**Background**
Builders of small automation axes buy a 400 W AC servo motor for the 60 mm frame. They fit it straight to couplings, belts and gearboxes, and feed it from a separate servo drive. This version has high rotor inertia, for heavy loads on simple axes. It has no brake.

**Goals**
- 400 W: 1.27 N·m lasting at 3,000 rpm, 4.46 N·m peak, 5,000 rpm at most.
- Smooth turning at low speed.
- Position feedback of 17 bits a turn, sent serially.
- Rotor inertia of at least 0.5 kg·cm².
- 245 N radial load at the middle of the shaft end, with 98 N axial; bearings to last 20,000 h at rated speed.
- 50,000 motors a year, in the middle of the price range. Cost matters, but not above life.

**Constraints**
- Mating faces: 60 mm square flange; pilot 50 h6, 3 mm high; four M5 bolts on a 70 mm circle, with 8.5 mm heads behind the flange; shaft 14 h6 × 30 mm, with a 5 mm key to DIN 6885 and an M5 thread 12 mm deep.
- At most 95 mm behind the mounting face, including the leads' bends, and 20 mm above the frame. At most 1.5 kg.
- The drive gives three phases up to 230 V, 2.5 A lasting and 9.5 A peak, and 5 V for feedback.
- Separate power and feedback leads, at least 150 mm long, with plugs that can't be swapped.
- Rated on an aluminium plate of 250 × 250 × 12 mm in air at 40 °C; stored down to -20 °C.
- Body IP65; the plugs lie in a dry place. Winding to frame withstands 1,500 V.
- The maker machines, winds and assembles in-house. Its suppliers cover forging, extrusion, casting, sheet metal, sintering, plastics, rubber, printed parts, circuit boards, magnets and standard machine elements.

# The design

Distances run from the mounting face: "out" toward the load, "behind" into the motor.

**What the shaft and the drive ask**

1. **Load cases.** Rated power is 1.27 N·m × 314 rad/s = 399 W. The peak is 3.5 times rated torque. The 245 N side load acts 15 mm out, so it overhangs the front bearing. The lasting case decides the heat, and the side and axial loads decide the bearings.

**Filling a 60 mm square**

2. **One cast housing with its flange.** The customer's bolt heads take the four corners, so the body has four flat lobes with a recess at each corner. A 56 mm bore leaves a 2 mm wall at the flats. An extruded barrel with a separate flange loses: about 70 W would have to cross one more joint to reach the plate, and stator and front bearing would sit in two pieces. The housing is A380.

3. **Twelve slots and ten poles.** Twelve slots and eight poles would also allow one coil on each tooth. Its winding factor is 0.866 against 0.933, so 2.25 A would become 2.42 A, almost the drive's limit. It also cogs 24 times a turn, against 60 finer steps. Two magnet rows stand 3° apart, half of the 6° cogging period, to cancel most of the rest.

4. **Stack and gap.** The stack is 32 mm long with a 37 mm bore. The rotor is 36 mm over its magnets and 36.3 mm over a glass wrap, which leaves 0.35 mm a side. Rated shear on the rotor is 1.27 / (2π × 0.018² × 0.032) = 19.5 kPa, reasonable for a potted motor without a fan.

5. **Winding.** Each coil has 65 turns of 0.45 mm wire, four coils in series for each phase. I estimate 0.63 N·m/A cold and 0.59 hot. Hot, 2.25 A gives 1.33 N·m, of which about 0.05 is lost to drag. At 5,000 rpm the back-EMF is 0.63 / √3 × 524 = 190 V, below the supply.

**Getting 70 W out**

6. **Potting.** A phase has about 3.65 Ω hot, so copper loses 3 × 2.25² × 3.65 = 55 W. Iron, seal and bearings add about 15 W. In air the coils would lose heat poorly, so filled epoxy joins them to the housing. The 80 inner sheets are 0.35 mm M270-35A, because the field alternates at 250 Hz at rated speed.

7. **Holding the stator.** The stack is shrunk in with 0.06 mm. At 105 °C the aluminium outgrows the steel by 11×10⁻⁶ × 56 × 85 = 0.05 mm, so most of the grip goes, or all of it with the bore at H6's upper limit. The potting sets round six ribs in the housing and carries the torque then: 4.46 / 0.024 = 186 N on 300 mm², or 0.6 MPa.

8. **Insulation at the stack's ends.** Four 0.5 mm sheets at each end have wider slots. Skirts of the PPS-GF40 insulators fill this step under the PET-based slot liners and lengthen the path from wire to iron.

**A heavy rotor on two bearings**

9. **Inertia.** Core 0.18, magnets 0.16, shaft and small parts 0.07 and the front balance ring 0.05 make 0.46 kg·cm², too little. A 6.5 mm brass disc behind the core adds 0.09. Ring and disc also take the balancing holes.

10. **Bearings.** A 6202 sits 8 mm behind the face and a 6001 sits 66 mm behind (centres). The front one carries 245 × 81 / 58 = 342 N, the rear one 97 N. With 98 N axial load and up to 47 N from the wave washer, the front equivalent load is 0.56 × 342 + 1.8 × 145 = 453 N. For a 7.65 kN rating this gives about 27,000 h at 3,000 rpm. The front bearing is fixed, bonded and held by circlips. The rear one floats, and an O-ring stops its ring from creeping.

11. **Shaft.** C45, ground. Bending at the front bearing is 245 × 23 / 331 = 17 MPa. The circlip groove beside it sees 245 × 17.5 / 287 = 15 MPa, or about 45 MPa with a notch factor of 3, still low for C45. At peak torque the key sees 637 N on 20 × 2 mm, or 16 MPa. The seal's lip runs at 3.9 m/s at top speed.

**Feedback beside a hot bearing**

12. **Magnetic encoder.** An optical disc reads more accurately, but it would run at an estimated 100 °C beside a greased bearing. A magnet in a brass holder turns 2.4 mm from the encoder board, which leaves about 1 mm over a sensor chip; the chip isn't in the model yet. A steel cup keeps stray fields off.

**Leads that stay inside the envelope**

13. **Two outlets on top, facing the load.** Leads out of the rear would need about 30 mm to bend: 84 + 30 = 114 mm, over the limit. The power outlet stands on the housing, so its three phase cores drop straight behind the stack to a ring-shaped connection board. The earth core ends on a screw under the outlet. The encoder outlet stands on the rear shield, and its plug drops through a passage to the board. The lead plugs have four and six ways.

14. **Seals.** A two-lip shaft seal, O-rings, a gasket and a squeezed bush on each lead, all FKM for the heat.

**How the pieces are made at 50,000 a year**

- Housing and rear shield: die-cast, then turned and milled. The flange's corners are turned with the pilot and hold the housing for its second turning, so bores and pilot run true. The shield is powder coated, with its fits masked.
- Stator and rotor sheets: stamped. The stator stack is welded in six grooves.
- Insulators, cover, outlets and nuts: moulded. The M10 × 0.75 outlet threads are cut afterwards.
- Magnetic shield: drawn from DC01 and zinc plated. Slot liners: die-cut and folded.
- Shaft, brass rings and magnet holder: turned. Bushes and gasket: moulded rubber.
- Connection board and encoder board: etched FR4.
- Bought: bearings, seal, O-rings, circlips, magnets, pins, screws, plugs and wire.

**Order of assembly**

1. Weld the stack, fit insulators and liners, wind, and solder the connection board.
2. Heat the housing to 150 °C, which opens the bore by about 0.16 mm, and drop the stator in.
3. Pass the phase cores through their gasket, solder them, screw down the earth and close the power outlet. Pot and test.
4. Bond in the front bearing and fit its bore circlip.
5. Pin the rotor sheets into a pack; press balance ring, pack and disc onto the shaft in that order; glue, wrap and magnetise the magnets; balance. Add the rear bearing and magnet holder.
6. Guide the rotor in from behind and fit its circlip, then the rear shield and the oil seal.
7. Fit the encoder lead and board, store the zero, close the cover and fit the key.

For service, four screws free the cover, and two notches take a blade. The encoder's board and lead can be changed, and the zero is then stored again; the potted stator can't.

**Check against the brief**

- Mating faces: met; pilot and shaft are toleranced within h6, and 8.5 mm heads clear the body by 0.6 mm. The encoder outlet's block stands behind one of the four bolts, so that bolt needs an angled key.
- Length behind the face: met, 86.4 mm over the heads of the cover's screws, against 95 mm; the leads have at least 36 mm before the plate for their 30 mm bend. Height above the frame: met, 16.5 mm. Mass: met, below 1.3 kg.
- Inertia: met, 0.55 kg·cm² by calculation.
- Leads: met; the shorter jacket is about 170 mm, and four-way and six-way plugs can't be swapped.
- 17 bits: not shown. A sensor chip and serial driver for 5 V and up to 120 °C must be chosen. Absolute accuracy depends on the sensor's calibration.
- Lasting torque: to be tested. I estimate 2.25 A, coils at 135 °C and the encoder at 100 °C. The board plug's limit is 105 °C, and the plate's surface alone can shift the result by 20 K. That could mean 120 °C at the plug and 155 °C, class F's limit, in the coils. This is the weakest point: plug and socket need a higher rating, and a heat run must settle the rest.
- Peak torque: to be tested, at an estimated 8.5 A, and with the housing hot, when most or all of the shrink fit's grip is gone.
- Storage at -20 °C: to be tested. The shrink grows to 0.06 + 11×10⁻⁶ × 56 × 40 = 0.085 mm. I estimate 140 MPa at the housing's recesses, close to A380's yield point of about 160 MPa. Each 0.01 mm more on the stack adds about 17 MPa, and its diameter still needs a tolerance.
- 5,000 rpm: to be tested; 40 V remain by calculation, less the winding's own voltage drop, still to be worked out.
- Smooth turning: to be tested.
- Shaft loads: met, 45 MPa against C45's fatigue limit of about 250. Bearing life: fatigue life is 27,000 h; grease life at this heat is to be tested. It halves for about every 15 K above 70 °C, so a high-temperature grease must be specified and its life worked out.
- IP65: to be tested. 1,500 V: to be tested, on every motor at 1,800 V.
- Price: not costed; quotes are needed.
- Open: there is no temperature sensor, and the drive's overload trip sees current, not heat. A sensor must be added, or the buyer asked whether the trip is enough.

design.py (build123d, millimetres) builds the pieces and their assembly, and ends with product, the parts list, where each made piece names the folder of its shop programs. Its other words: bodies: what moves as one, the first standing still; joins: how the copies of a body hold; joints: a tree, each at 0 in the pose drawn; flexible: thin and springy; cables: drawn only; order: each copy with the way it comes from, and how far; show: about six seconds of the product at work; stands: false if it is held, hung or bolted down; mounted: what a wall, door or bench holds; set: formed after fitting; yearly: how many are made in a year; spec: the ratings, loads, sizes and flows of such a product; drives: what moves each axis; tolerances: datums, sizes and fits that matter, by piece. Part 1 of 2:

FILE: design.py
"""AC servo motor, 400 W, 60 mm frame: 12 slots, 10 poles, 17-bit magnetic encoder, no brake.

Pieces are drawn in the motor's frame: z runs along the shaft toward the load, with the mounting face at 0, and y points up.
"""

import functools
import math

from build123d import *


# Flange and shaft end: the standard faces of the 60 mm servo frame (70 mm bolt circle, 50 h6 pilot, 14 h6 x 30 shaft)
FRAME = 60
FLANGE_T = 6
FLANGE_CORNER, FLANGE_D = 2.4, 80.6  # the corners are cast with stock, and turned with the pilot
EDGE = 0.5  # chamfer of turned edges and lead-ins
BOLT_CIRCLE, BOLT_HOLE = 70, 5.5  # for M5
PILOT_D, PILOT_H = 49.99, 3
SHAFT_D, SHAFT_OUT = 13.995, 30
TIP_THREAD, TIP_THREAD_L, TIP_DRILL, TIP_DRILL_L = 5, 12, 4.2, 15
KEY_W, KEY_H, KEY_L, KEYWAY_DEPTH = 5, 5, 25, 3  # DIN 6885 A
KEY_Z, KEY_ANGLE = 16, 165

# Housing
HOUSING_L = 65
LOBE_W, LOBE_DRAFT, LOBE_R, RECESS_R = 39, 2, 1.5, 5.5  # four flat lobes, with a recess for a bolt at each corner
RELIEF_W, RELIEF_D, RELIEF_AT = 2, 30, 44.7  # bolt seats behind the ears: width, and the cutter's size and distance from the axis
PAD_W, PAD_L, SEAT_Y = 25.4, 21, 32  # the power outlet's pad; both outlets sit at this height
LEAD_SLOT_W, LEAD_SLOT_L, LEAD_SLOT_Z, LEAD_SLOT_DRAFT = 9.4, 4.2, -6.2, 4  # for the phase cores, from the middle of the pad
EARTH_X, EARTH_Z = -2.4, 1  # the earth screw, tapped through the pad under the outlet; from the middle of the pad
STOCK, FRONT_STOCK, CAST_R = 0.4, 0.8, 0.6  # left on the castings for machining, and the least radius of their corners
CORE_R, CORE_DRAFT, WELL_Z = 27.7, 0.9, -4.5  # the cast bore, and the floor of the well round the hub
HUB_R, HUB_END, END_TURN_D = 20.3, -16.3, 54.8  # the hub, and the bore that clears the front insulator
RIBS, RIB_T, RIB_END = 6, 2.4, -12
KEY_RIB_ANGLE, KEY_RIB_W, KEY_RIB_FROM = 270, 4.4, 24.3  # a taller rib clocks the stator by a notch in its front insulator
PILOT_POCKET_R, PILOT_POCKET_FLOOR = (15.8, 22), -0.8
SCREW_CIRCLE, SCREW_ANGLE = 62, 60  # the rear shield's four screws stand in a pinwheel, one in each lobe
M3, M3_DRILL, M3_CLEAR = 3, 2.5, 3.4
M2, M2_DRILL, M2_CLEAR = 2, 1.6, 2.3
SHIELD_TAP_L, SHIELD_DRILL_L = 8, 10
OUTLET_TAP_L, OUTLET_DRILL_L = 3.6, 4.3
DOWEL_D, DOWEL_L, DOWEL_IN, DOWEL_DRILL, DOWEL_DRILL_L = 2, 6, 3.6, 1.8, 4.3  # ISO 2338, in reamed holes
SHIELD_DOWEL, SHIELD_DOWEL_HOLE = (16.2, -26.5), 2.1  # it clocks the rear shield

# Sealed bearings with non-contact lips and C3 clearance (bore, outside, width, inner ring's outside), their clips and the oil seal
FRONT_BEARING, FRONT_BEARING_Z = (15, 35, 11, 21.4), -13.5
REAR_BEARING, REAR_BEARING_Z = (12, 28, 8, 17.1), -70
JOURNAL_FIT, BOND_FIT, FLOAT_FIT = 0.006, 0.02, 0.015  # k5 on the shaft; H7 where the front ring is bonded; G6 where the rear one floats
CREEP_RING, CREEP_GROOVE_D, CREEP_GROOVE_Z, CREEP_GROOVE_W = (28, 1), 29.7, -1.7, 1.3  # a greased O-ring, squeezed 15%, keeps the floating ring from creeping
BORE_CLIP_T, BORE_GROOVE_D, BORE_GROOVE_W = 1.5, 37, 1.6  # DIN 472 35 x 1.5
SHAFT_CLIP_T, SHAFT_GROOVE_D, SHAFT_GROOVE_W = 1, 14.3, 1.1  # DIN 471 15 x 1
WAVE_OD, WAVE_ID, WAVE_T, WAVE_H, WAVE_FREE = 27.6, 23, 0.3, 1.4, 3.4  # 20 N a mm, so 33 to 47 N over the 0.35 that its room may stray
SEAL_OD, SEAL_W, SEAL_Z, SEAL_STOP_D = 26, 4, -1, 24
SEAL_TRACK_END = 2.2  # the sealing lip runs 0.7 behind it

# Stator
SLOTS, STATOR_D, STATOR_BORE = 12, 56, 37
STATOR_ANGLE = -15  # a slot lies under the power outlet
SHRINK_FIT = 0.06  # the housing goes on at 150 C, and bears 100 MPa at its recesses, 140 at -20 C; when it is hot, key and potting carry the torque
SHEET, SHEETS, STACK_FRONT = 0.5, 64, -22  # the die stacks by measured height, to 0.25; the count is the nominal one
STACK_L = SHEETS * SHEET
STACK_REAR, STACK_MID = STACK_FRONT - STACK_L, STACK_FRONT - STACK_L / 2
TOOTH_W, SLOT_FLOOR, SLOT_NECK, SLOT_LIP, SLOT_GAP, SLOT_R = 4.4, 25.6, 19.7, 19.2, 2.2, 0.5
WELD_GROOVES, WELD_GROOVE_FROM, WELD_GROOVE_R = 6, 30, 0.8
# The sheets at both ends have wider, open slots, which leaves the teeth 4.2 wide on average. The insulators' skirts fill that step
# and lie under the liners, so that the way from wire to iron is 2.8 long.
END_SHEETS, END_STEP = 4, 0.85
END_L = END_SHEETS * SHEET
THIN_SHEET = 0.35  # the sheets between them are thinner, for a low iron loss
THIN_SHEETS = round((STACK_L - 2 * END_L) / THIN_SHEET)
SKIRT_L, SKIRT_PLAY = 1.9, 0.05
LINER_T, LINER_R, LINER_OVER, LINER_LIP = 0.19, 0.35, 0.6, 1.7  # thickness, inside radius, overhang at each end, leg under the tooth tip
CAP_T, CAP_H, CAP_R, CAP_FENCE, CAP_FENCE_W = 0.8, 5.1, (18.6, 27.2), (18.65, 19.65), 4.6
CAP_PAD_X, CAP_PAD_W = 25.35, 6.4  # a flat behind each coil, which also stops the liners
FRONT_RING, FRONT_RING_H, KEY_NOTCH_W, KEY_NOTCH_FROM = (25.65, 26.55), 7, 3.1, 5.2
FRONT_RIM = 26.8  # 0.6 inside the housing's shoulder, which leaves room for the stubs of the gates
REAR_RING, REAR_RING_H = (25.85, CAP_R[1]), 3.8
CAP_POST_AT, CAP_POST_D, CAP_POST_ANGLES = 26.2, 1.6, (45, 165, 255)
CAP_PIN, CAP_PIN_HOLE, CAP_PIN_HEAD = 1.2, 1.4, (2.2, 0.5)
TURNS, COIL_SIDE = 65, ((20.05, 4.7), (24.6, 5.9), (25.3, 3))  # seven layers, which leave the winding needle a lane of 1.3
COIL_END, WIRE_D = 3.8, 0.45  # the layers build 3.6 at the ends, and bow; the board stands 0.5 clear of that
TERMINAL_AT, TERMINAL_ANGLE, TERMINAL_D, TERMINAL_L, TERMINAL_FOOT, TERMINAL_HOLE = 26.3, 5, 0.6, 5, 1.5, 0.9  # a pin for each coil end
TERMINAL_FIT = 0.05  # the pin's foot also has swaged barbs, which aren't drawn
RING_BOARD_T, RING_BOARD_D, RING_BOARD_BORE = 1, 55.2, 38
RING_BOARD_Z = STACK_REAR - CAP_H - RING_BOARD_T
PHASE_AT, PHASE_ANGLES, PHASE_HOLE = 20.9, (75, 105, 135), 1.1  # over the lanes between the coils
# Epoxy fills the stator room up to these faces: 0.9 or more of it lies between live parts and housing, shield or rotor.
POTTING_FACE, POTTING_HEAD, POTTING_HEAD_R = -61.4, -62.8, 25
POTTING_TONGUE, POTTING_TONGUE_W = -62.3, 9  # over the phase cores

# Rotor
POLES, ROTOR_D, CORE_FLAT, ROW_OFFSET = 10, 36, 14.8, 3
CORE_RIB_W, CORE_RIB_H = 0.8, 0.7
MAGNET_W, MAGNET_EDGE, MAGNET_L = 8.4, 2.2, STACK_L / 2
WRAP_T = 0.15
CORE_BORE, CORE_FIT = 17, 0.02  # the seat has a straight knurl, whose crests bite into sheets and rings; it is drawn smooth
CORE_PIN_D, CORE_PIN_AT = 3, 11.5  # two spring pins make the sheets one pack; their holes lie half the rows' offset off a pole, and the rear row is turned over
RING_T, DISC_T = 4, 6.5
COLLAR_D, REAR_SHOULDER_D, SHAFT_END = 19, 15, -70
HOLDER_D, HOLDER_L, HOLDER_PIN, HOLDER_PIN_L, HOLDER_HOLE_L = 10, 3.8, 5, 6, 8
SENSOR_MAGNET_D, SENSOR_MAGNET_T, GLUE_GAP = 8, 2.5, 0.05  # the magnet is glued into its holder, and the holder into the shaft

# Rear shield; its sizes along z count from its front face
SHIELD_L, SHIELD_STRIP, SHIELD_DRAFT = 17, 2.5, 1
BLOCK_X = -10  # the encoder outlet's block fills the near top corner up to here
SCREW_SEAT, POCKET_FROM, WINDOW_H, POCKET_H, POCKET_R = -9, (23.4, 12.2), 8.8, 12, 2
SPIGOT_D, SPIGOT_L, SPIGOT_BORE, SPIGOT_EDGE = 55.97, 3.4, 51, 0.25
SPIGOT_RING, SPIGOT_GROOVE_D, SPIGOT_GROOVE_Z, SPIGOT_GROOVE_W = (54, 1), 54.4, 0.2, 1.3
SPIGOT_NOTCH_W, SPIGOT_NOTCH_Z = 10.4, 2.3  # it clears the potting over the phase cores
REAR_HUB_R, REAR_WELL_Z, REAR_HOLE_D = 17.2, -5.5, 13
ROOM_D, ROOM_Z = 46, -8.5  # the encoder's room
COVER_RING, COVER_GROOVE_D, COVER_GROOVE_H = (46, 1.5), 49, 2  # the O-ring seals radially, so that it doesn't bow the cover
COVER_PILOT_D, COVER_PILOT_H, COVER_LEAD_IN = 46.9, 3.3, 0.3
PRY_W, PRY_IN, PRY_H = 6, 2.5, 1  # notches above and below for a blade, to lift the cover
POST_AT, POST_D, POST_H = 16, 5, 2.7
POST_ANGLES, DOWEL_POST_ANGLES = (90, 230, 345), (200, 30)  # three screws hold the encoder board, and two dowels locate it
POST_TAP_L, POST_DRILL_L = 4.6, 5.4
PASSAGE_X, PASSAGE_Z, PASSAGE_END, PASSAGE_DRAFT = -18.5, -10.6, 8, 2
PASSAGE_W, PASSAGE_L, PASSAGE_R = 7.2, 5.2, 2  # at its mouth; the encoder lead's plug passes through
COVER_SCREWS = ((-24.5, 25.5), (-26, -15.5), (10.5, -26.3), (26, 15.5))
COVER_TAP_L, COVER_DRILL_L = 7, 8.5
SAVER_AT, SAVER_D, SAVER_Z = (26.5, 16.2), 3.6, -6.5  # cored pockets in the thick lobe corners
SHIELD_REAR = -HOUSING_L - SHIELD_L

# Encoder and its cover
COVER_T = 2
COVER_SPIGOT_D, COVER_SPIGOT_T, COVER_SPIGOT_H = 46.6, 1.4, 3
COVER_PIN, COVER_PIN_HOLE, COVER_PIN_HEAD, COVER_PIN_AT, COVER_PIN_ANGLES = 2, 2.15, (3.2, 0.6), 5, (0, 100, 230)
CUP_D, CUP_H, CUP_T, CUP_R, CUP_NOTCH_AT, CUP_NOTCH_FROM = 42, 7.5, 0.5, 1.5, 19.4, 3
BOARD_T, ENCODER_BOARD_D, ENCODER_BOARD_FLAT, BOARD_HOLE = 1.2, 37, 14.5, 2.4
BOARD_DOWEL_HOLE, BOARD_DOWEL_SLOT = 2.05, 2.6  # one round hole and one slot
NOTCH_ANGLE = 155  # the cup's notch, the board's flat and the socket's mouth face the passage
ENCODER_BOARD_Z = -HOUSING_L + ROOM_Z - POST_H - BOARD_T
SOCKET_SIZE, SOCKET_MOUTH, SOCKET_PITCH = (5.35, 6, 3.2), 9.8, 1  # Molex Pico-Clasp, 4 ways, side entry, on the face under the cover
SOCKET_ROOM, ENCODER_PLUG_OUT, ENCODER_PLUG_H = (3.5, 5, 2.2), 1.5, 2.8

# Outlets; their sizes count from the middle of their seat
BASE_T, OUTLET_AXIS, OUTLET_DRAFT = 2, 7, 1.5
NOSE_D, NOSE_PITCH, NOSE_BORE = 10, 0.75, 6.4  # M10 x 0.75, with 1.3 of wall under the thread
NOSE_RUN_OUT = 1.2  # the moulds have no unscrewing cores, so the threads of noses and nuts are cut
ENCODER_OUTLET_AT = (-20, SEAT_Y, -74.5)
ENCODER_BASE_W, ENCODER_BACK, ENCODER_FRONT = 19.2, -8.8, 8.5
ENCODER_LIP, ENCODER_LIP_H = 0.3, 0.8  # a step round the foot of the base
ENCODER_BODY_W, ENCODER_BODY_BACK, ENCODER_BODY_H, ENCODER_RIDGE_R, ENCODER_RIDGE_BACK = 15.4, -6.5, 13.5, 7.5, -2.5
ENCODER_SCREWS, FLUTE_R = (15, 10), 2.2
ENCODER_ROOM_D, OUTLET_RING, OUTLET_GROOVE_D = 10, (11, 1), 13.6
POWER_OUTLET_AT = (0, SEAT_Y, -HOUSING_L + PAD_L / 2)
POWER_BODY_W, POWER_BODY_BACK, POWER_BODY_H, POWER_WALL = 16.6, -9.9, 12.6, 1.6
POWER_SCREWS = (21, 16.4)
GASKET_W, GASKET_T, SEAL_SEAT = 1.2, 1, 0.8  # gasket and O-ring are squeezed by a fifth
GROMMET_T, GROMMET_WEB_END, GROMMET_FIT = 0.8, -3.2, 0.1  # the grommet is tight in its slot and on the cores, and keeps the potting in
NUT_D, NUT_L, NUT_RIBS, NUT_HEX, NUT_HEX_L, NUT_END, NUT_GAP = 14.6, 9.5, 36, 11, 2, 2.8, 0.5
SLEEVE_D, SLEEVE_L, SLEEVE_RIBS, SLEEVE_END, SLEEVE_GAP = 12.8, 7.4, 28, 1.1, 0.6
NUT_EDGE = 0.5  # both ends of the ribs are chamfered
NUT_MOUTH = 0.7  # a counterbore clears the thread's run-out
BUSH_D, BUSH_T, BUSH_SQUEEZE, BUSH_POCKET = 9, 2.8, 0.6, 1.2  # tightened, the bush fills its pocket and sinks 0.2 into the jacket
ENCODER_NOSE_L = NUT_GAP + NUT_L - NUT_END - BUSH_T + BUSH_SQUEEZE
POWER_NOSE_L = SLEEVE_GAP + SLEEVE_L - SLEEVE_END - BUSH_T + BUSH_SQUEEZE

# Leads and their plugs (Mini-Universal MATE-N-LOK, 4.14 pitch)
LEAD_D, POWER_CORE_D, SIGNAL_CORE_D = 6, 1.5, 0.8
CORE_PITCH, CORE_Z = 2.4, RING_BOARD_Z - POWER_CORE_D / 2  # the phase cores in their grommet
LUG_T, LUG_BARREL, LUG_AT, LUG_BARREL_SPAN = 0.75, 3.3, 5.2, (-1.2, 3.4)  # a flag terminal: its barrel lies beside the ring
PLUG_PITCH, PLUG_H, PLUG_BODY_L, PLUG_L = 4.14, 9.8, 14, 23.7
POWER_PLUG_AT, ENCODER_PLUG_AT = (-42, 44, PLUG_H / 2), (-36, 60.5, PLUG_H / 2)  # they lie behind the motor
TIE_AT, TIE_WAY, TIE_W, TIE_T = (40.5, 50.5, 31), (-0.13, 0.65, -0.75), 1.8, 0.6

BOTTOM = (Align.CENTER, Align.CENTER, Align.MIN)
TOP = (Align.CENTER, Align.CENTER, Align.MAX)


def slope(degrees):
    return math.tan(math.radians(degrees))


def polar(radius, degrees):
    return radius * math.cos(math.radians(degrees)), radius * math.sin(math.radians(degrees))


def level(y):
    """A sketch plane at height y that faces up; its second axis runs along -z."""
    return Plane((0, y, 0), x_dir=(1, 0, 0), z_dir=(0, 1, 0))


def section(*points):
    """A half section from (radius, z) or (radius, z, corner radius), ready to revolve about z."""
    with BuildSketch() as sketch:
        Polygon(*[p[:2] for p in points], align=None)
        for p in points:
            if len(p) > 2:
                fillet(sketch.vertices().sort_by_distance((p[0], p[1], 0))[0], p[2])
    return Plane.XZ * sketch.sketch


def drafted(sketch, start, end, angle, radius=0.0):
    """An outline carried along z from start to end, its sides leaning in by angle, and its far edges rounded."""
    way = (0, 0, 1 if end > start else -1)
    with BuildPart(mode=Mode.PRIVATE) as prism:
        extrude(Plane.XY.offset(start) * sketch, amount=abs(end - start), dir=way)
        draft([f for f in prism.faces() if abs(f.normal_at().Z) < 0.5], Plane((0, 0, start), z_dir=way), angle)
        if radius:
            fillet(prism.faces().sort_by(Axis((0, 0, 0), way))[-1].edges(), radius)
    return prism.part


@functools.cache
def tapped_hole(thread, thread_l, drill, drill_l):
    """A blind tapped or reamed hole from z = 0 down, with the drill's 140 degree point."""
    with BuildPart(mode=Mode.PRIVATE) as hole:
        revolve(section((0, 1), (thread / 2, 1), (thread / 2, -thread_l), (drill / 2, -thread_l), (drill / 2, -drill_l), (0, -drill_l - drill / 2 * slope(20))), Axis.Z)
    return hole.part


SHIELD_SCREWS = [polar(SCREW_CIRCLE / 2, SCREW_ANGLE + 90 * k) for k in range(4)]
POSTS, DOWEL_POSTS = ([polar(POST_AT, a) for a in angles] for angles in (POST_ANGLES, DOWEL_POST_ANGLES))
BOARD_HOLES, BOARD_DOWELS = ([polar(POST_AT, a - NOTCH_ANGLE) for a in angles] for angles in (POST_ANGLES, DOWEL_POST_ANGLES))
BOARD_SLOT_ANGLE = sum(DOWEL_POST_ANGLES) / 2 - NOTCH_ANGLE + 90  # along the line through both dowels
CAP_POSTS = [polar(CAP_POST_AT, a) for a in CAP_POST_ANGLES]
TERMINALS = [polar(TERMINAL_AT, 360 / SLOTS * k + side * TERMINAL_ANGLE) for k in range(SLOTS) for side in (-1, 1)]
CORE_PINS = [polar(CORE_PIN_AT, ROW_OFFSET / 2 + a) for a in (0, 180)]
CUP_HOLES = [polar(COVER_PIN_AT, a - NOTCH_ANGLE) for a in COVER_PIN_ANGLES]
COVER_PINS = [polar(COVER_PIN_AT, a) for a in COVER_PIN_ANGLES]
EARTH = (EARTH_X, SEAT_Y, POWER_OUTLET_AT[2] + EARTH_Z)


def outlet_screws(at, pitch):
    """Where an outlet's four screws enter its seat."""
    return [(at[0] + i * pitch[0] / 2, at[1], at[2] + k * pitch[1] / 2) for i in (-1, 1) for k in (-1, 1)]


# ---------------------------------------------------------------- housing


def lobed_outline(block_top=None):
    """The body's section. With block_top, the near top recess is filled by the encoder outlet's block."""
    half, lobe = FRAME / 2, LOBE_W / 2
    root = (lobe + half * slope(LOBE_DRAFT)) / (1 + slope(LOBE_DRAFT))
    corners = [[(half, lobe, LOBE_R), (root, root, RECESS_R), (lobe, half, LOBE_R)]]
    for _ in range(3):
        corners.append([(-y, x, r) for x, y, r in corners[-1]])
    if block_top:
        corners[1] = [(BLOCK_X, half, 1), (BLOCK_X, block_top, 0.8), (-half, block_top, 1.2)]
    points = [p for corner in corners for p in corner]
    with BuildSketch() as outline:
        Polygon(*[p[:2] for p in points], align=None)
        for x, y, r in points:
            fillet(outline.vertices().sort_by_distance((x, y, 0))[0], r)
    return outline.sketch


def core_radius(z):
    return CORE_R - (z + HOUSING_L + STOCK) * slope(CORE_DRAFT)


def lead_slot(top, bottom, inset=0.0):
    """The tapered slot for the phase cores, between two heights above the outlet's seat."""
    grown = top * slope(LEAD_SLOT_DRAFT) - inset
    with BuildPart(mode=Mode.PRIVATE) as slot:
        with BuildSketch(level(top)):
            with Locations((0, -LEAD_SLOT_Z)):
                RectangleRounded(LEAD_SLOT_W + 2 * grown, LEAD_SLOT_L + 2 * grown, 1.6 + grown)
        extrude(amount=top - bottom, dir=(0, -1, 0), taper=LEAD_SLOT_DRAFT)
    return slot.part


def cast_pilot(d, high):
    """A pilot on a casting's front face, with its stock, draft and root radius."""
    r = d / 2 + STOCK
    with BuildPart(mode=Mode.PRIVATE) as pilot:
        revolve(section((0, 0), (r + 1, 0), (r + 1, FRONT_STOCK), (r + 0.15, FRONT_STOCK, CAST_R), (r, high + STOCK), (0, high + STOCK)), Axis.Z)
    return pilot.part


@functools.cache
def housing_casting():
    """The housing as it leaves the die: four slides form the sides, so these need no taper."""
    rear, seat_z = -HOUSING_L - STOCK, FRONT_BEARING_Z + FRONT_BEARING[2]
    with BuildPart() as casting:
        with BuildSketch(Plane.XY.offset(FRONT_STOCK)) as flange:
            Rectangle(FRAME, FRAME)
            chamfer(flange.vertices(), FLANGE_CORNER)
            fillet(flange.vertices(), 1.5)
        extrude(amount=-FRONT_STOCK - FLANGE_T - RELIEF_W)
        chamfer(casting.faces().sort_by(Axis.Z)[-1].edges(), FRONT_STOCK + EDGE)
        # the back of the ears slopes, so that the slides come free
        revolve(section((26, -FLANGE_T - 1.4), (44, -FLANGE_T - 0.2), (44, -FLANGE_T - 3), (26, -FLANGE_T - 3)), Axis.Z, mode=Mode.SUBTRACT)
        extrude(Plane.XY.offset(rear) * lobed_outline(), amount=-rear - FLANGE_T + 1, dir=(0, 0, 1))
        add(cast_pilot(PILOT_D, PILOT_H))
        # pad of the power outlet
        with BuildSketch(level(FRAME / 2)):
            with Locations((0, -rear - (PAD_L + STOCK) / 2 + 2)):
                RectangleRounded(PAD_W, PAD_L + STOCK + 4, 2)
        extrude(amount=SEAT_Y + STOCK - FRAME / 2, taper=4)
        split(bisect_by=Plane.XY.offset(rear), keep=Keep.TOP)
        # stator room, the well round the bearing hub, and the cored seats of bearing and seal
        bearing_r, seal_r, stop_r = FRONT_BEARING[1] / 2, SEAL_OD / 2, SEAL_STOP_D / 2
        revolve(section((0, rear), (CORE_R, rear), (core_radius(WELL_Z), WELL_Z, 1.2), (HUB_R + 0.6, WELL_Z, 1.2), (HUB_R, HUB_END - STOCK, 1),
                        (bearing_r - 0.25, HUB_END - STOCK), (bearing_r - 0.9, seat_z - STOCK, CAST_R), (stop_r - STOCK, seat_z - STOCK), (stop_r - STOCK - 0.1, SEAL_Z + STOCK),
                        (seal_r - 0.65, SEAL_Z + STOCK, CAST_R), (seal_r - 0.25, PILOT_H + STOCK), (0, PILOT_H + STOCK)), Axis.Z, mode=Mode.SUBTRACT)
        with BuildSketch(Plane.XY.offset(WELL_Z + 0.5)):
            with PolarLocations((HUB_R + CORE_R) / 2 - 0.2, RIBS):
                Rectangle(CORE_R - HUB_R + 1, RIB_T)
        extrude(amount=WELL_Z + 0.5 - RIB_END, dir=(0, 0, -1), taper=3.5)
        with BuildSketch(Plane.XY.offset(WELL_Z + 0.5)):
            with PolarLocations(KEY_RIB_FROM, 1, KEY_RIB_ANGLE):
                Rectangle(4, KEY_RIB_W, align=(Align.MIN, Align.CENTER))
        extrude(amount=WELL_Z + 0.5 - HUB_END + STOCK, dir=(0, 0, -1), taper=3.5)
        # pockets between the ribs of the pilot
        with BuildSketch(mode=Mode.PRIVATE) as pockets:
            Circle(PILOT_POCKET_R[1])
            Circle(PILOT_POCKET_R[0], mode=Mode.SUBTRACT)
            with PolarLocations(sum(PILOT_POCKET_R) / 2, RIBS):
                Rectangle(10, RIB_T, mode=Mode.SUBTRACT)
            fillet(pockets.vertices(), 1.8)
        for pocket in pockets.faces():
            add(drafted(pocket, PILOT_H + STOCK, PILOT_POCKET_FLOOR, 5, 0.9), mode=Mode.SUBTRACT)
        with Locations(POWER_OUTLET_AT):
            add(lead_slot(STOCK, -6.6), mode=Mode.SUBTRACT)
    return casting.part


@functools.cache
def make_housing():
    bore, bearing_r, seat_z = STATOR_D / 2, (FRONT_BEARING[1] + BOND_FIT) / 2, FRONT_BEARING_Z + FRONT_BEARING[2]
    groove_r, groove_z, seal_r, pilot_r, corner_r = BORE_GROOVE_D / 2, FRONT_BEARING_Z - BORE_GROOVE_W, SEAL_OD / 2, PILOT_D / 2, FLANGE_D / 2
    casting = housing_casting()
    with BuildPart() as housing:
        add(casting)
        # turned from the front: mounting face, pilot, the flange's corners and the seal seat
        revolve(section((0, SEAL_Z), (seal_r, SEAL_Z), (seal_r, PILOT_H - EDGE), (seal_r + 0.2, PILOT_H), (pilot_r - EDGE, PILOT_H), (pilot_r, PILOT_H - EDGE), (pilot_r, 0),
                        (corner_r - EDGE, 0), (corner_r, -EDGE), (corner_r, -FLANGE_T - RELIEF_W), (FRAME, -FLANGE_T - RELIEF_W), (FRAME, PILOT_H + 1), (0, PILOT_H + 1)), Axis.Z, mode=Mode.SUBTRACT)
        # turned from the rear: face, stator bore, the hub's end, on which the potting mandrel seals, bearing seat and circlip groove
        revolve(section((0, -HOUSING_L - 1), (FRAME, -HOUSING_L - 1), (FRAME, -HOUSING_L), (bore + 0.2, -HOUSING_L), (bore, -HOUSING_L + 0.4), (bore, STACK_FRONT),
                        (END_TURN_D / 2, STACK_FRONT), (END_TURN_D / 2, HUB_END), (bearing_r + 0.3, HUB_END), (bearing_r, HUB_END + 0.3), (bearing_r, groove_z), (groove_r, groove_z), (groove_r, FRONT_BEARING_Z),
                        (bearing_r, FRONT_BEARING_Z), (bearing_r, seat_z), (SEAL_STOP_D / 2, seat_z), (SEAL_STOP_D / 2, 0), (0, 0)), Axis.Z, mode=Mode.SUBTRACT)
        with Locations((0, 0, -FLANGE_T)):
            with PolarLocations(RELIEF_AT, 4, 45):
                Cylinder(RELIEF_D / 2, RELIEF_W, align=TOP, mode=Mode.SUBTRACT)
        with PolarLocations(BOLT_CIRCLE / 2, 4, 45):
            Cylinder(BOLT_HOLE / 2, FLANGE_T + 1, align=TOP, mode=Mode.SUBTRACT)
        with Locations((0, SEAT_Y + 1, POWER_OUTLET_AT[2])):
            Box(PAD_W + 2, 2, PAD_L + 2, mode=Mode.SUBTRACT)
        with Locations(*[Location((x, y, -HOUSING_L), (180, 0, 0)) for x, y in SHIELD_SCREWS]):
            add(tapped_hole(M3, SHIELD_TAP_L, M3_DRILL, SHIELD_DRILL_L), mode=Mode.SUBTRACT)
        with Locations(*[Location(p, (-90, 0, 0)) for p in outlet_screws(POWER_OUTLET_AT, POWER_SCREWS)]):
            add(tapped_hole(M2, OUTLET_TAP_L, M2_DRILL, OUTLET_DRILL_L), mode=Mode.SUBTRACT)
        with Locations(Location(EARTH, (-90, 0, 0))):
            Cylinder(M3 / 2, SEAT_Y - bore + 1, align=TOP, mode=Mode.SUBTRACT)
        with Locations(Location((*SHIELD_DOWEL, -HOUSING_L), (180, 0, 0))):
            add(tapped_hole(DOWEL_D, DOWEL_IN, DOWEL_DRILL, DOWEL_DRILL_L), mode=Mode.SUBTRACT)
    return housing.part


# ---------------------------------------------------------------- rear shield and cover


def screw_pockets(grown=0.0):
    """The four pockets for the shield's screws; the near one is roofed by the block, and so forms a window."""
    with BuildSketch() as pockets:
        for k in range(4):
            high = WINDOW_H if k == 0 else POCKET_H
            with Locations(Rot(0, 0, 90 * k) * Pos(-POCKET_FROM[0] - 5, POCKET_FROM[1] + high / 2)):
                RectangleRounded(10 + 2 * grown, high + 2 * grown, POCKET_R + grown)
    return pockets.sketch


def passage_pin(top):
    """The tapered passage from the encoder outlet's seat down into the encoder's room."""
    grown = (top - SEAT_Y) * slope(PASSAGE_DRAFT)
    with BuildPart(mode=Mode.PRIVATE) as pin:
        with BuildSketch(level(top)):
            with Locations((PASSAGE_X, -PASSAGE_Z)):
                RectangleRounded(PASSAGE_W + 2 * grown, PASSAGE_L + 2 * grown, PASSAGE_R + grown)
        extrude(amount=top - PASSAGE_END, dir=(0, -1, 0), taper=PASSAGE_DRAFT)
    return pin.part


BEARING_FLOOR = REAR_BEARING_Z + HOUSING_L - WAVE_H


def encoder_room():
    with BuildPart(mode=Mode.PRIVATE) as room:
        revolve(section((0, ROOM_Z), (ROOM_D / 2 - 0.5, ROOM_Z, 1), (ROOM_D / 2 + 0.05, -SHIELD_L - STOCK), (0, -SHIELD_L - STOCK)), Axis.Z)
    return room.part


@functools.cache
def shield_casting():
    rear, seat_r, hole_r = -SHIELD_L - STOCK, REAR_BEARING[1] / 2, REAR_HOLE_D / 2
    with BuildPart() as casting:
        extrude(Plane.XY.offset(FRONT_STOCK) * lobed_outline(), amount=FRONT_STOCK + SHIELD_STRIP, dir=(0, 0, -1))
        add(drafted(lobed_outline(SEAT_Y + STOCK + 0.2), -SHIELD_STRIP, rear, SHIELD_DRAFT))
        for pocket in screw_pockets(0.3).faces():
            add(drafted(pocket, rear, SCREW_SEAT, 2, 0.4), mode=Mode.SUBTRACT)
        add(cast_pilot(SPIGOT_D, SPIGOT_L))
        # the well round the hub, the cored bearing seat and the encoder's room
        front = SPIGOT_L + STOCK
        revolve(section((SPIGOT_BORE / 2, front), (SPIGOT_BORE / 2 - 0.5, REAR_WELL_Z, 1), (REAR_HUB_R + 0.5, REAR_WELL_Z, 1), (REAR_HUB_R, front)), Axis.Z, mode=Mode.SUBTRACT)
        revolve(section((0, front), (seat_r - 0.25, front), (seat_r - 0.8, BEARING_FLOOR + STOCK, CAST_R), (hole_r, BEARING_FLOOR + STOCK), (hole_r + 0.3, ROOM_Z), (0, ROOM_Z)), Axis.Z, mode=Mode.SUBTRACT)
        add(encoder_room(), mode=Mode.SUBTRACT)
        with BuildSketch(Plane.XY.offset(SPIGOT_NOTCH_Z)):
            with Locations((0, SPIGOT_D / 2)):
                Rectangle(SPIGOT_NOTCH_W, 9)
        extrude(amount=front - SPIGOT_NOTCH_Z, taper=-15, mode=Mode.SUBTRACT)
        with BuildSketch(mode=Mode.PRIVATE) as notches:
            with GridLocations(1, FRAME, 1, 2):
                RectangleRounded(PRY_W, 2 * PRY_IN, 1)
        for notch in notches.faces():
            add(drafted(notch, rear, PRY_H - SHIELD_L, 8, 0.4), mode=Mode.SUBTRACT)
        with BuildSketch(Plane.XY.offset(ROOM_Z)):
            with Locations(*POSTS, *DOWEL_POSTS):
                Circle(POST_D / 2 + 0.25)
        extrude(amount=POST_H + STOCK, dir=(0, 0, -1), taper=3)
        add(passage_pin(SEAT_Y + 1), mode=Mode.SUBTRACT)
        with BuildSketch(Plane.XY.offset(FRONT_STOCK)):
            with Locations(*[Rot(0, 0, 90 * k) * Pos(SAVER_AT) for k in range(3)]):
                Circle(SAVER_D / 2)
        extrude(amount=FRONT_STOCK - SAVER_Z, dir=(0, 0, -1), taper=3.5, mode=Mode.SUBTRACT)
        with BuildSketch(Plane.XY.offset(rear)):
            with Locations(SHIELD_DOWEL):
                Circle(SAVER_D / 2)
        extrude(amount=FRONT_STOCK - SAVER_Z, dir=(0, 0, 1), taper=3.5, mode=Mode.SUBTRACT)
        with BuildSketch(Plane.XY.offset(rear)):
            with Locations(*COVER_SCREWS):
                Circle(M3_DRILL / 2)
        extrude(amount=COVER_TAP_L, dir=(0, 0, 1), taper=2, mode=Mode.SUBTRACT)
    return casting.part


def make_rear_shield():
    spigot_r, groove_r, seat_r = SPIGOT_D / 2, SPIGOT_GROOVE_D / 2, (REAR_BEARING[1] + FLOAT_FIT) / 2
    groove_end = SPIGOT_GROOVE_Z + SPIGOT_GROOVE_W
    casting = shield_casting()
    with BuildPart() as shield:
        add(casting)
        # turned in one holding: face, spigot and bearing seat, each with its O-ring groove
        revolve(section((0, BEARING_FLOOR), (seat_r, BEARING_FLOOR), (seat_r, SPIGOT_L - EDGE), (seat_r + EDGE, SPIGOT_L), (spigot_r - SPIGOT_EDGE, SPIGOT_L), (spigot_r, SPIGOT_L - SPIGOT_EDGE),
                        (spigot_r, groove_end), (groove_r, groove_end), (groove_r, SPIGOT_GROOVE_Z), (spigot_r, SPIGOT_GROOVE_Z), (spigot_r, 0), (FRAME, 0),
                        (FRAME, SPIGOT_L + 1), (0, SPIGOT_L + 1)), Axis.Z, mode=Mode.SUBTRACT)
        with Locations((0, 0, CREEP_GROOVE_Z)):
            Cylinder(CREEP_GROOVE_D / 2, CREEP_GROOVE_W, align=BOTTOM, mode=Mode.SUBTRACT)
        # milled from the rear: face, seat of the cover's O-ring, pilot for its spigot, tops of the posts
        split(bisect_by=Plane.XY.offset(-SHIELD_L), keep=Keep.TOP)
        with Locations((0, 0, -SHIELD_L)):
            Cylinder(COVER_GROOVE_D / 2, COVER_GROOVE_H, align=BOTTOM, mode=Mode.SUBTRACT)
            Cone(COVER_GROOVE_D / 2 + COVER_LEAD_IN, COVER_GROOVE_D / 2, COVER_LEAD_IN, align=BOTTOM, mode=Mode.SUBTRACT)
            Cylinder(COVER_PILOT_D / 2, COVER_PILOT_H, align=BOTTOM, mode=Mode.SUBTRACT)
        with Locations((0, 0, ROOM_Z - POST_H)):
            Cylinder(POST_AT + POST_D, 1, align=TOP, mode=Mode.SUBTRACT)
        with Locations((0, SEAT_Y + 1, -SHIELD_L / 2)):
            Box(FRAME + 2, 2, SHIELD_L + 2, mode=Mode.SUBTRACT)
        with Locations(*SHIELD_SCREWS):
            Cylinder(M3_CLEAR / 2, 1 - SCREW_SEAT, align=TOP, mode=Mode.SUBTRACT)
        with Locations(SHIELD_DOWEL):
            Cylinder(SHIELD_DOWEL_HOLE / 2, SHIELD_L, align=TOP, mode=Mode.SUBTRACT)
        with Locations(*[Location((x, y, -SHIELD_L), (180, 0, 0)) for x, y in COVER_SCREWS]):
            add(tapped_hole(M3, COVER_TAP_L, M3_DRILL, COVER_DRILL_L), mode=Mode.SUBTRACT)
        with Locations(*[Location((x, y, ROOM_Z - POST_H), (180, 0, 0)) for x, y in POSTS]):
            add(tapped_hole(M2, POST_TAP_L, M2_DRILL, POST_DRILL_L), mode=Mode.SUBTRACT)
        with Locations(*[Location((x, y, ROOM_Z - POST_H), (180, 0, 0)) for x, y in DOWEL_POSTS]):
            add(tapped_hole(DOWEL_D, DOWEL_IN, DOWEL_DRILL, DOWEL_DRILL_L), mode=Mode.SUBTRACT)
        with Locations(*[Location((x, y, z + HOUSING_L), (-90, 0, 0)) for x, y, z in outlet_screws(ENCODER_OUTLET_AT, ENCODER_SCREWS)]):
            add(tapped_hole(M2, OUTLET_TAP_L, M2_DRILL, OUTLET_DRILL_L), mode=Mode.SUBTRACT)
    return shield.part


def staked_length(pin, head):
    """How far a pin must stand out to give its head."""
    return head[1] * (head[0] / pin) ** 2


def make_encoder_cover(staked=True):
    with BuildPart() as cover:
        with BuildSketch() as plate:
            add(lobed_outline(SEAT_Y))
            offset(amount=-(SHIELD_L - SHIELD_STRIP) * slope(SHIELD_DRAFT))
            before = [v.center() for v in plate.vertices()]
            add(screw_pockets(0.3), mode=Mode.SUBTRACT)
            pocket = [v.center() for v in screw_pockets(0.3).vertices()]
            fillet([v for v in plate.vertices() if all((v.center() - p).length > 0.01 for p in before + pocket)], 0.8)
        extrude(amount=COVER_T, dir=(0, 0, -1), taper=2)
        fillet(cover.faces().sort_by(Axis.Z)[0].edges(), 0.4)
        r = COVER_SPIGOT_D / 2
        revolve(section((r, 0), (r - 0.05, COVER_SPIGOT_H - 0.4), (r - 0.35, COVER_SPIGOT_H), (r - COVER_SPIGOT_T + 0.1, COVER_SPIGOT_H), (r - COVER_SPIGOT_T, 0)), Axis.Z)
        with Locations(*COVER_SCREWS):
            Cylinder(M3_CLEAR / 2, COVER_T, align=TOP, mode=Mode.SUBTRACT)
        # pins that are melted over the magnetic shield
        with Locations(*COVER_PINS):
            Cylinder(COVER_PIN / 2, CUP_T + (0 if staked else staked_length(COVER_PIN, COVER_PIN_HEAD)), align=BOTTOM)
        if staked:
            with Locations(*[(x, y, CUP_T) for x, y in COVER_PINS]):
                Cylinder(COVER_PIN_HEAD[0] / 2, COVER_PIN_HEAD[1], align=BOTTOM)
    return cover.part


def make_magnetic_shield():
    r = CUP_D / 2
    with BuildPart() as cup:
        revolve(section((0, 0), (r, 0, CUP_R + CUP_T), (r, CUP_H), (r - CUP_T, CUP_H), (r - CUP_T, CUP_T, CUP_R), (0, CUP_T)), Axis.Z)
        with Locations(*CUP_HOLES):
            Hole(COVER_PIN_HOLE / 2)
        # the rim is cut away on one side for the encoder's cores
        with Locations((CUP_NOTCH_AT, 0, CUP_NOTCH_FROM)):
            Box(r, CUP_D, CUP_H, align=(Align.MIN, Align.CENTER, Align.MIN), mode=Mode.SUBTRACT)
    return cup.part


def make_encoder_board():
    with BuildPart() as board:
        with BuildSketch():
            Circle(ENCODER_BOARD_D / 2)
            with Locations((ENCODER_BOARD_FLAT + 5, 0)):
                Rectangle(10, ENCODER_BOARD_D, mode=Mode.SUBTRACT)
            with Locations(*BOARD_HOLES):
                Circle(BOARD_HOLE / 2, mode=Mode.SUBTRACT)
            with Locations(BOARD_DOWELS[0]):
                Circle(BOARD_DOWEL_HOLE / 2, mode=Mode.SUBTRACT)
            with Locations(BOARD_DOWELS[1]):
                SlotOverall(BOARD_DOWEL_SLOT, BOARD_DOWEL_HOLE, rotation=BOARD_SLOT_ANGLE, mode=Mode.SUBTRACT)
        extrude(amount=BOARD_T)
    return board.part


# ---------------------------------------------------------------- stator


def flank(x, step=0.0):
    """Half the width of a slot at the distance x from the axis."""
    return x * slope(180 / SLOTS) - (TOOTH_W / 2 - step) / math.cos(math.pi / SLOTS)


def open_side(step):
    """One side of a slot that is wider by step and has no tooth tips."""
    mouth, floor = STATOR_BORE / 2 - 1, SLOT_FLOOR + step
    return [(mouth, flank(mouth, step), 0.3), (floor, flank(floor, step), SLOT_R + step)]


# one side of a slot as (x, y, corner radius), from the tooth's tip to the floor
SLOT_SIDE = [(SLOT_LIP, SLOT_GAP / 2, 0.3), (SLOT_NECK, flank(SLOT_NECK), SLOT_R), (SLOT_FLOOR, flank(SLOT_FLOOR), SLOT_R)]
END_SIDE, SKIRT_SIDE = open_side(END_STEP), open_side(END_STEP - SKIRT_PLAY)


def both_sides(points):
    return [(x, -y, *more) for x, y, *more in points] + list(points[::-1])


def slot_outline(side):
    with BuildSketch() as slot:
        Polygon(*[p[:2] for p in both_sides([(STATOR_BORE / 2 - 2, side[0][1]), *side])], align=None)
        for x, y, r in both_sides(side):
            fillet(slot.vertices().sort_by_distance((x, y, 0))[0], r)
    return slot.sketch


def stator_sheet(side, thickness):
    slot = slot_outline(side)
    with BuildPart() as lamination:
        with BuildSketch():
            Circle((STATOR_D + SHRINK_FIT) / 2)
            Circle(STATOR_BORE / 2, mode=Mode.SUBTRACT)
            with PolarLocations(0, SLOTS, 180 / SLOTS):
                add(slot, mode=Mode.SUBTRACT)
            with PolarLocations(STATOR_D / 2, WELD_GROOVES, WELD_GROOVE_FROM):
                Circle(WELD_GROOVE_R, mode=Mode.SUBTRACT)
        extrude(amount=thickness)
    return lamination.part


def make_stator_lamination():
    return stator_sheet(SLOT_SIDE, THIN_SHEET)


def make_end_lamination():
    return stator_sheet(END_SIDE, SHEET)


def liner_path():
    """The corners of the liner's outer face, from one tooth tip round the slot to the other."""
    lip, neck, floor = (Vector(p[:2]) for p in SLOT_SIDE)
    tip = neck + (lip - neck).normalized() * LINER_LIP
    return both_sides([(p.X, p.Y) for p in (tip, neck, floor)])


def make_slot_liner():
    with BuildPart() as liner:
        with BuildSketch():
            with BuildLine():
                FilletPolyline(*liner_path(), radius=LINER_R + LINER_T)
                offset(amount=LINER_T, side=Side.LEFT)
            make_face()
        extrude(amount=STACK_L / 2 + LINER_OVER, both=True)
    return liner.part


def insulator(rim, ring, high):
    """A plate for the stack's end, with a skirt into each slot. A ring outside the coils and a fence inside each hold the end turns."""
    slot, skirt = slot_outline(SLOT_SIDE), slot_outline(SKIRT_SIDE)
    with BuildPart() as cap:
        with BuildSketch():
            Circle(rim)
            Circle(CAP_R[0], mode=Mode.SUBTRACT)
            with PolarLocations(0, SLOTS, 180 / SLOTS):
                add(slot, mode=Mode.SUBTRACT)
        extrude(amount=CAP_T)
        with BuildSketch():
            with PolarLocations(0, SLOTS, 180 / SLOTS):
                add(skirt)
                add(slot, mode=Mode.SUBTRACT)
            Circle(CAP_R[0], mode=Mode.SUBTRACT)
        extrude(amount=SKIRT_L, dir=(0, 0, -1))
        lean = (high - CAP_T) * slope(0.6)
        revolve(section((ring[0], CAP_T), (ring[1], CAP_T), (ring[1] - lean, high), (ring[0] + lean, high)), Axis.Z)
        with BuildSketch(Plane.XY.offset(CAP_T)):
            with PolarLocations(CAP_PAD_X, SLOTS):
                Rectangle(0.8, CAP_PAD_W, align=(Align.MIN, Align.CENTER))
        extrude(amount=REAR_RING_H - CAP_T, taper=0.7)
        with BuildSketch(Plane.XY.offset(CAP_T)):
            with PolarLocations(sum(CAP_FENCE) / 2, SLOTS):
                Rectangle(CAP_FENCE[1] - CAP_FENCE[0], CAP_FENCE_W)
        extrude(amount=CAP_H - CAP_T, taper=0.7)
    return cap.part


def make_front_insulator():
    cap = insulator(FRONT_RIM, FRONT_RING, FRONT_RING_H)
    with BuildPart() as front:
        add(cap)
        # the notch for the housing's key rib flares as a lead-in
        with BuildSketch(Plane.XY.offset(KEY_NOTCH_FROM)):
            with PolarLocations(sum(FRONT_RING) / 2, 1, KEY_RIB_ANGLE - STATOR_ANGLE):
                Rectangle(3, KEY_NOTCH_W)
        extrude(amount=FRONT_RING_H - KEY_NOTCH_FROM, taper=-12, mode=Mode.SUBTRACT)
    return front.part


def make_rear_insulator(staked=True):
    """It holds the terminal pins, and has three posts for the connection board. It is fitted turned over."""
    cap, posts = insulator(CAP_R[1], REAR_RING, REAR_RING_H), [(x, -y) for x, y in CAP_POSTS]
    with BuildPart() as rear:
        add(cap)
        with Locations(*[(x, y, TERMINAL_FOOT) for x, y in TERMINALS]):
            Cylinder((TERMINAL_D - TERMINAL_FIT) / 2, REAR_RING_H, align=BOTTOM, mode=Mode.SUBTRACT)
        with Locations(*[(x, y, CAP_T) for x, y in posts]):
            Cone(CAP_POST_D / 2, CAP_POST_D / 2 - 0.06, CAP_H - CAP_T, align=BOTTOM)
        with Locations(*[(x, y, CAP_H) for x, y in posts]):
            Cylinder(CAP_PIN / 2, RING_BOARD_T + (0 if staked else staked_length(CAP_PIN, CAP_PIN_HEAD)), align=BOTTOM)
        if staked:
            with Locations(*[(x, y, CAP_H + RING_BOARD_T) for x, y in posts]):
                Cylinder(CAP_PIN_HEAD[0] / 2, CAP_PIN_HEAD[1], align=BOTTOM)
    return rear.part


def make_terminal_pin():
    with BuildPart() as pin:
        Cylinder(TERMINAL_D / 2, TERMINAL_L, align=BOTTOM)
        chamfer(pin.edges().filter_by(GeomType.CIRCLE), 0.15)
    return pin.part


def make_coil():
    """One tooth's coil. The winder wraps each end twice round its terminal pin, where it is dip soldered."""
    # the turns are drawn as their envelope
    inside_w, inside_l, wrap_z = TOOTH_W + 2 * LINER_T, STACK_L + 2 * CAP_T, -STACK_L / 2 - REAR_RING_H - 0.1
    with BuildPart() as coil:
        with BuildSketch(Plane.YZ):
            RectangleRounded(2 * COIL_SIDE[1][1] + 0.2, inside_l + 2 * COIL_END, COIL_END + 0.6)
            RectangleRounded(inside_w, inside_l, LINER_T, mode=Mode.SUBTRACT)
        extrude(amount=STATOR_D / 2)
        with BuildSketch():
            Polygon(*both_sides(COIL_SIDE), align=None)
        extrude(amount=STACK_L, both=True, mode=Mode.INTERSECT)
        with BuildSketch(Plane.XY.offset(wrap_z)):
            with Locations(*TERMINALS[:2]):
                Rectangle(3 * WIRE_D, WIRE_D, align=(Align.MAX, Align.CENTER))
        extrude(amount=-WIRE_D)
        with Locations(*[(x, y, wrap_z) for x, y in TERMINALS[:2]]):
            Cylinder(TERMINAL_D / 2 + WIRE_D, 2 * WIRE_D, align=TOP)
            Cylinder(TERMINAL_D / 2, 2 * WIRE_D, align=TOP, mode=Mode.SUBTRACT)
    return coil.part


def make_connection_board():
    with BuildPart() as board:
        with BuildSketch():
            Circle(RING_BOARD_D / 2)
            Circle(RING_BOARD_BORE / 2, mode=Mode.SUBTRACT)
            with Locations(*TERMINALS):
                Circle(TERMINAL_HOLE / 2, mode=Mode.SUBTRACT)
            with Locations(*[polar(PHASE_AT, a) for a in PHASE_ANGLES]):
                Circle(PHASE_HOLE / 2, mode=Mode.SUBTRACT)
            with Locations(*CAP_POSTS):
                Circle(CAP_PIN_HOLE / 2, mode=Mode.SUBTRACT)
        extrude(amount=RING_BOARD_T)
    return board.part


def phase_way(phase):
    """A phase core's (point, direction) on the board: down from the grommet, midway between two pairs of pins, and out to its pad."""
    side = 1 - phase
    x, pad = side * CORE_PITCH, polar(PHASE_AT, PHASE_ANGLES[phase] + STATOR_ANGLE)
    return [((x, STATOR_D / 2 + 0.5, CORE_Z), (0, -1, 0)), ((x, TERMINAL_AT - 0.7, CORE_Z), (0, -1, 0)), ((*pad, CORE_Z), (side, -0.5, 0))]

def wound_stator_room():
    """The room that the wound stator takes in the potting. Drafts, rounded turns and the seams between them are left out"""
    slot, ends = slot_outline(SLOT_SIDE), CAP_T + COIL_END
    liner = Plane.XY.offset(STACK_L / 2 + LINER_OVER) * make_slot_liner().faces().sort_by(Axis.Z)[0]
    with BuildSketch() as tooth:
        Polygon(*both_sides([(CAP_FENCE[1], COIL_SIDE[0][1]), *COIL_SIDE[:2], (CAP_PAD_X, CAP_PAD_W / 2), (CAP_R[1] - 0.8, CAP_PAD_W / 2)]), align=None)
    with BuildSketch() as lane:
        add(slot)
        add(liner, mode=Mode.SUBTRACT)
        with PolarLocations(0, 2, -180 / SLOTS, 720 / SLOTS):
            add(tooth.sketch, mode=Mode.SUBTRACT)
    with BuildPart(mode=Mode.PRIVATE) as room:
        with Locations((0, 0, STACK_REAR)):
            Cylinder(STATOR_D / 2 + 1, STACK_L, align=BOTTOM)
            Cylinder(FRONT_RIM, STACK_L + CAP_T, align=BOTTOM)
            Cylinder(CAP_R[1], CAP_T, align=TOP)
        with BuildSketch(Plane.XY.offset(STACK_MID)):
            with PolarLocations(0, SLOTS, 180 / SLOTS):
                add(lane.faces().sort_by(SortBy.AREA)[-1])
        extrude(amount=STACK_L, both=True, mode=Mode.SUBTRACT)
        for z, way, ring, high in ((STACK_FRONT, 1, FRONT_RING, FRONT_RING_H), (STACK_REAR, -1, REAR_RING, REAR_RING_H)):
            revolve(section((ring[0], z), (ring[1], z), (ring[1], z + way * high), (ring[0], z + way * high)), Axis.Z)
        with BuildSketch(Plane.XY.offset(STACK_MID)):
            with PolarLocations(0, SLOTS):
                add(tooth.sketch)
        extrude(amount=STACK_L / 2 + ends, both=True)
        with Locations((0, 0, STACK_MID)):
            with PolarLocations(sum(CAP_FENCE) / 2, SLOTS):
                Box(CAP_FENCE[1] - CAP_FENCE[0], CAP_FENCE_W, STACK_L + 2 * CAP_H)
        with Locations((0, 0, RING_BOARD_Z)):
            Cylinder(RING_BOARD_D / 2, RING_BOARD_T, align=BOTTOM)
            Cylinder(RING_BOARD_BORE / 2, RING_BOARD_T, align=BOTTOM, mode=Mode.SUBTRACT)
        with Locations(*[(x, y, STACK_REAR - REAR_RING_H) for x, y in TERMINALS]):
            Cylinder(TERMINAL_D / 2 + WIRE_D + 0.05, CAP_H - REAR_RING_H, align=TOP)
            Cylinder(TERMINAL_D / 2, TERMINAL_FOOT + TERMINAL_L - REAR_RING_H, align=TOP)
        with Locations(*[(x, y, STACK_REAR - CAP_T) for x, y in CAP_POSTS]):
            Cylinder(CAP_POST_D / 2, CAP_H - CAP_T, align=TOP)
        with Locations(*[(x, y, RING_BOARD_Z) for x, y in CAP_POSTS]):
            Cylinder(CAP_PIN_HEAD[0] / 2, CAP_PIN_HEAD[1], align=TOP)
    return room.part


def make_potting():
    """Epoxy, poured under vacuum with the flange down and a mandrel in the bore. It keys the stator to the housing's ribs, and leads the coils' heat out."""
    bore, wall = STATOR_BORE / 2, STATOR_D / 2
    housing, stator = make_housing(), wound_stator_room()
    with BuildPart() as potting:
        revolve(section((bore, POTTING_TONGUE), (wall, POTTING_TONGUE), (wall, POTTING_FACE), (bore, POTTING_FACE)), Axis.Z)
        Box(POTTING_TONGUE_W, FRAME, 3 * HOUSING_L, align=(Align.CENTER, Align.MIN, Align.CENTER), mode=Mode.INTERSECT)
        revolve(section((bore, HUB_END), (bore, POTTING_HEAD), (POTTING_HEAD_R - 0.2, POTTING_HEAD), (POTTING_HEAD_R, POTTING_FACE), (wall, POTTING_FACE),
                        (wall, WELL_Z + 0.5), (HUB_R - 1, WELL_Z + 0.5), (HUB_R - 1, HUB_END)), Axis.Z)
        add(housing, mode=Mode.SUBTRACT)
        add(stator, rotation=(0, 0, STATOR_ANGLE), mode=Mode.SUBTRACT)
        for phase in range(3):
            (top, down), (bend, _), (pad, out) = phase_way(phase)
            with BuildLine() as way:
                Line(top, bend)
                Spline(bend, pad, tangents=(down, out)) if out[0] else Line(bend, pad)
            with BuildSketch(Plane(top, z_dir=down)):
                Circle(POWER_CORE_D / 2 + 0.05)
            sweep(path=way.wire(), mode=Mode.SUBTRACT)
    return potting.part


# ---------------------------------------------------------------- rotor

CORE_FRONT, CORE_REAR = STACK_FRONT + RING_T, STACK_REAR - DISC_T


def shaft_outline():
    """The shaft's (radius, z) from the tip to the rear end."""
    end, front, rear = SHAFT_D / 2, (FRONT_BEARING[0] + JOURNAL_FIT) / 2, (REAR_BEARING[0] + JOURNAL_FIT) / 2
    core, groove, clip_z = (CORE_BORE + CORE_FIT) / 2, SHAFT_GROOVE_D / 2, FRONT_BEARING_Z + FRONT_BEARING[2]
    shoulder_z = REAR_BEARING_Z + REAR_BEARING[2]
    return [(end - 1, SHAFT_OUT), (end, SHAFT_OUT - 1), (end, PILOT_H), (front, SEAL_TRACK_END),
            (front, clip_z + SHAFT_GROOVE_W), (groove, clip_z + SHAFT_GROOVE_W), (groove, clip_z), (front, clip_z),
            (front, FRONT_BEARING_Z), (COLLAR_D / 2, FRONT_BEARING_Z), (COLLAR_D / 2, CORE_FRONT), (core, CORE_FRONT),
            (core, CORE_REAR), (REAR_SHOULDER_D / 2, shoulder_z), (rear, shoulder_z), (rear, SHAFT_END + EDGE), (rear - EDGE, SHAFT_END)]


def make_shaft():
    with BuildPart() as shaft:
        revolve(section((0, SHAFT_OUT), *shaft_outline(), (0, SHAFT_END)), Axis.Z)
        with BuildSketch(Plane.YZ.offset(SHAFT_D / 2 - KEYWAY_DEPTH)):
            with Locations((0, KEY_Z)):
                SlotOverall(KEY_L, KEY_W, rotation=90)
        extrude(amount=KEYWAY_DEPTH + 1, mode=Mode.SUBTRACT)
        with Locations((0, 0, SHAFT_OUT)):
            add(tapped_hole(TIP_THREAD, TIP_THREAD_L, TIP_DRILL, TIP_DRILL_L), mode=Mode.SUBTRACT)
            Cone(TIP_THREAD / 2, TIP_THREAD / 2 + EDGE, EDGE, align=TOP, mode=Mode.SUBTRACT)
        with Locations(Location((0, 0, SHAFT_END), (180, 0, 0))):
            add(tapped_hole(HOLDER_PIN, HOLDER_HOLE_L - 1, HOLDER_PIN - 0.2, HOLDER_HOLE_L), mode=Mode.SUBTRACT)  # reamed, for the magnet holder
            Cone(HOLDER_PIN / 2, HOLDER_PIN / 2 + EDGE, EDGE, align=TOP, mode=Mode.SUBTRACT)
    return shaft.part


def make_rotor_lamination():
    corner = CORE_FLAT / math.cos(math.pi / POLES)
    with BuildPart() as lamination:
        with BuildSketch() as sheet:
            RegularPolygon(corner, POLES, rotation=180 / POLES)
            with PolarLocations(corner, POLES, 180 / POLES):
                Rectangle(2 * CORE_RIB_H, CORE_RIB_W)  # ribs that space the magnets
            fillet([v for v in sheet.vertices() if v.center().length > corner + CORE_RIB_H / 2], 0.25)
            Circle(CORE_BORE / 2, mode=Mode.SUBTRACT)
            with Locations(*CORE_PINS):
                Circle(CORE_PIN_D / 2, mode=Mode.SUBTRACT)
        extrude(amount=SHEET)
    return lamination.part


def make_rotor_magnet():
    with BuildPart() as magnet:
        with BuildSketch():
            with BuildLine():
                side = [(MAGNET_EDGE, -MAGNET_W / 2), (0, -MAGNET_W / 2), (0, MAGNET_W / 2), (MAGNET_EDGE, MAGNET_W / 2)]
                Polyline(*side)
                ThreePointArc(side[-1], (ROTOR_D / 2 - CORE_FLAT, 0), side[0])
            make_face()
        extrude(amount=MAGNET_L)
    return magnet.part


def make_magnet_wrap():
    with BuildPart() as wrap:
        Cylinder(ROTOR_D / 2 + WRAP_T, STACK_L, align=BOTTOM)
        Hole(ROTOR_D / 2)
    return wrap.part


def brass_ring(thickness):
    # the balancing machine drills each rotor's rings as it needs, to G2.5; those holes aren't drawn
    with BuildPart() as ring:
        Cylinder(ROTOR_D / 2, thickness, align=BOTTOM)
        Hole(CORE_BORE / 2)
        chamfer(ring.edges().filter_by(GeomType.CIRCLE), EDGE)
    return ring.part


def make_balance_ring():
    return brass_ring(RING_T)


def make_inertia_disc():
    return brass_ring(DISC_T)


def make_magnet_holder():
    pin, head, pocket = (HOLDER_PIN - GLUE_GAP) / 2, HOLDER_D / 2, (SENSOR_MAGNET_D + GLUE_GAP) / 2
    with BuildPart() as holder:
        revolve(section((0, HOLDER_PIN_L), (pin - 0.3, HOLDER_PIN_L), (pin, HOLDER_PIN_L - 0.8), (pin, 0), (head, 0), (head, -HOLDER_L + 0.2), (head - 0.2, -HOLDER_L),
                        (pocket + 0.3, -HOLDER_L), (pocket, -HOLDER_L + 0.3), (pocket, SENSOR_MAGNET_T - HOLDER_L), (0, SENSOR_MAGNET_T - HOLDER_L)), Axis.Z)
    return holder.part


# ---------------------------------------------------------------- outlets


def nose(front, length):
    """The threaded nose of an outlet, on its front face."""
    with BuildPart(mode=Mode.PRIVATE) as part:
        with Locations((0, OUTLET_AXIS, front)):
            Cylinder(NOSE_D / 2, length, align=BOTTOM)
        chamfer(part.faces().sort_by(Axis.Z)[-1].edges(), 0.3)
    return part.part


def nose_bore(tip, end):
    """The lead's way through a nose, from its tip, on which the bush bears, to z = end."""
    with BuildPart(mode=Mode.PRIVATE) as bore:
        revolve(section((0, tip), (NOSE_BORE / 2 + 0.05, tip), (NOSE_BORE / 2 - 0.1, end), (0, end)), Axis.Z)
    return Pos(0, OUTLET_AXIS, 0) * bore.part


def encoder_outlet_room():
    with BuildPart(mode=Mode.PRIVATE) as room:
        with BuildSketch(level(0)):
            Circle(ENCODER_ROOM_D / 2)
        extrude(amount=ENCODER_BODY_H - 1.8, taper=OUTLET_DRAFT)
        with BuildSketch(level(0)):
            Circle(OUTLET_GROOVE_D / 2)  # seat of the O-ring
        extrude(amount=SEAL_SEAT)
    return room.part
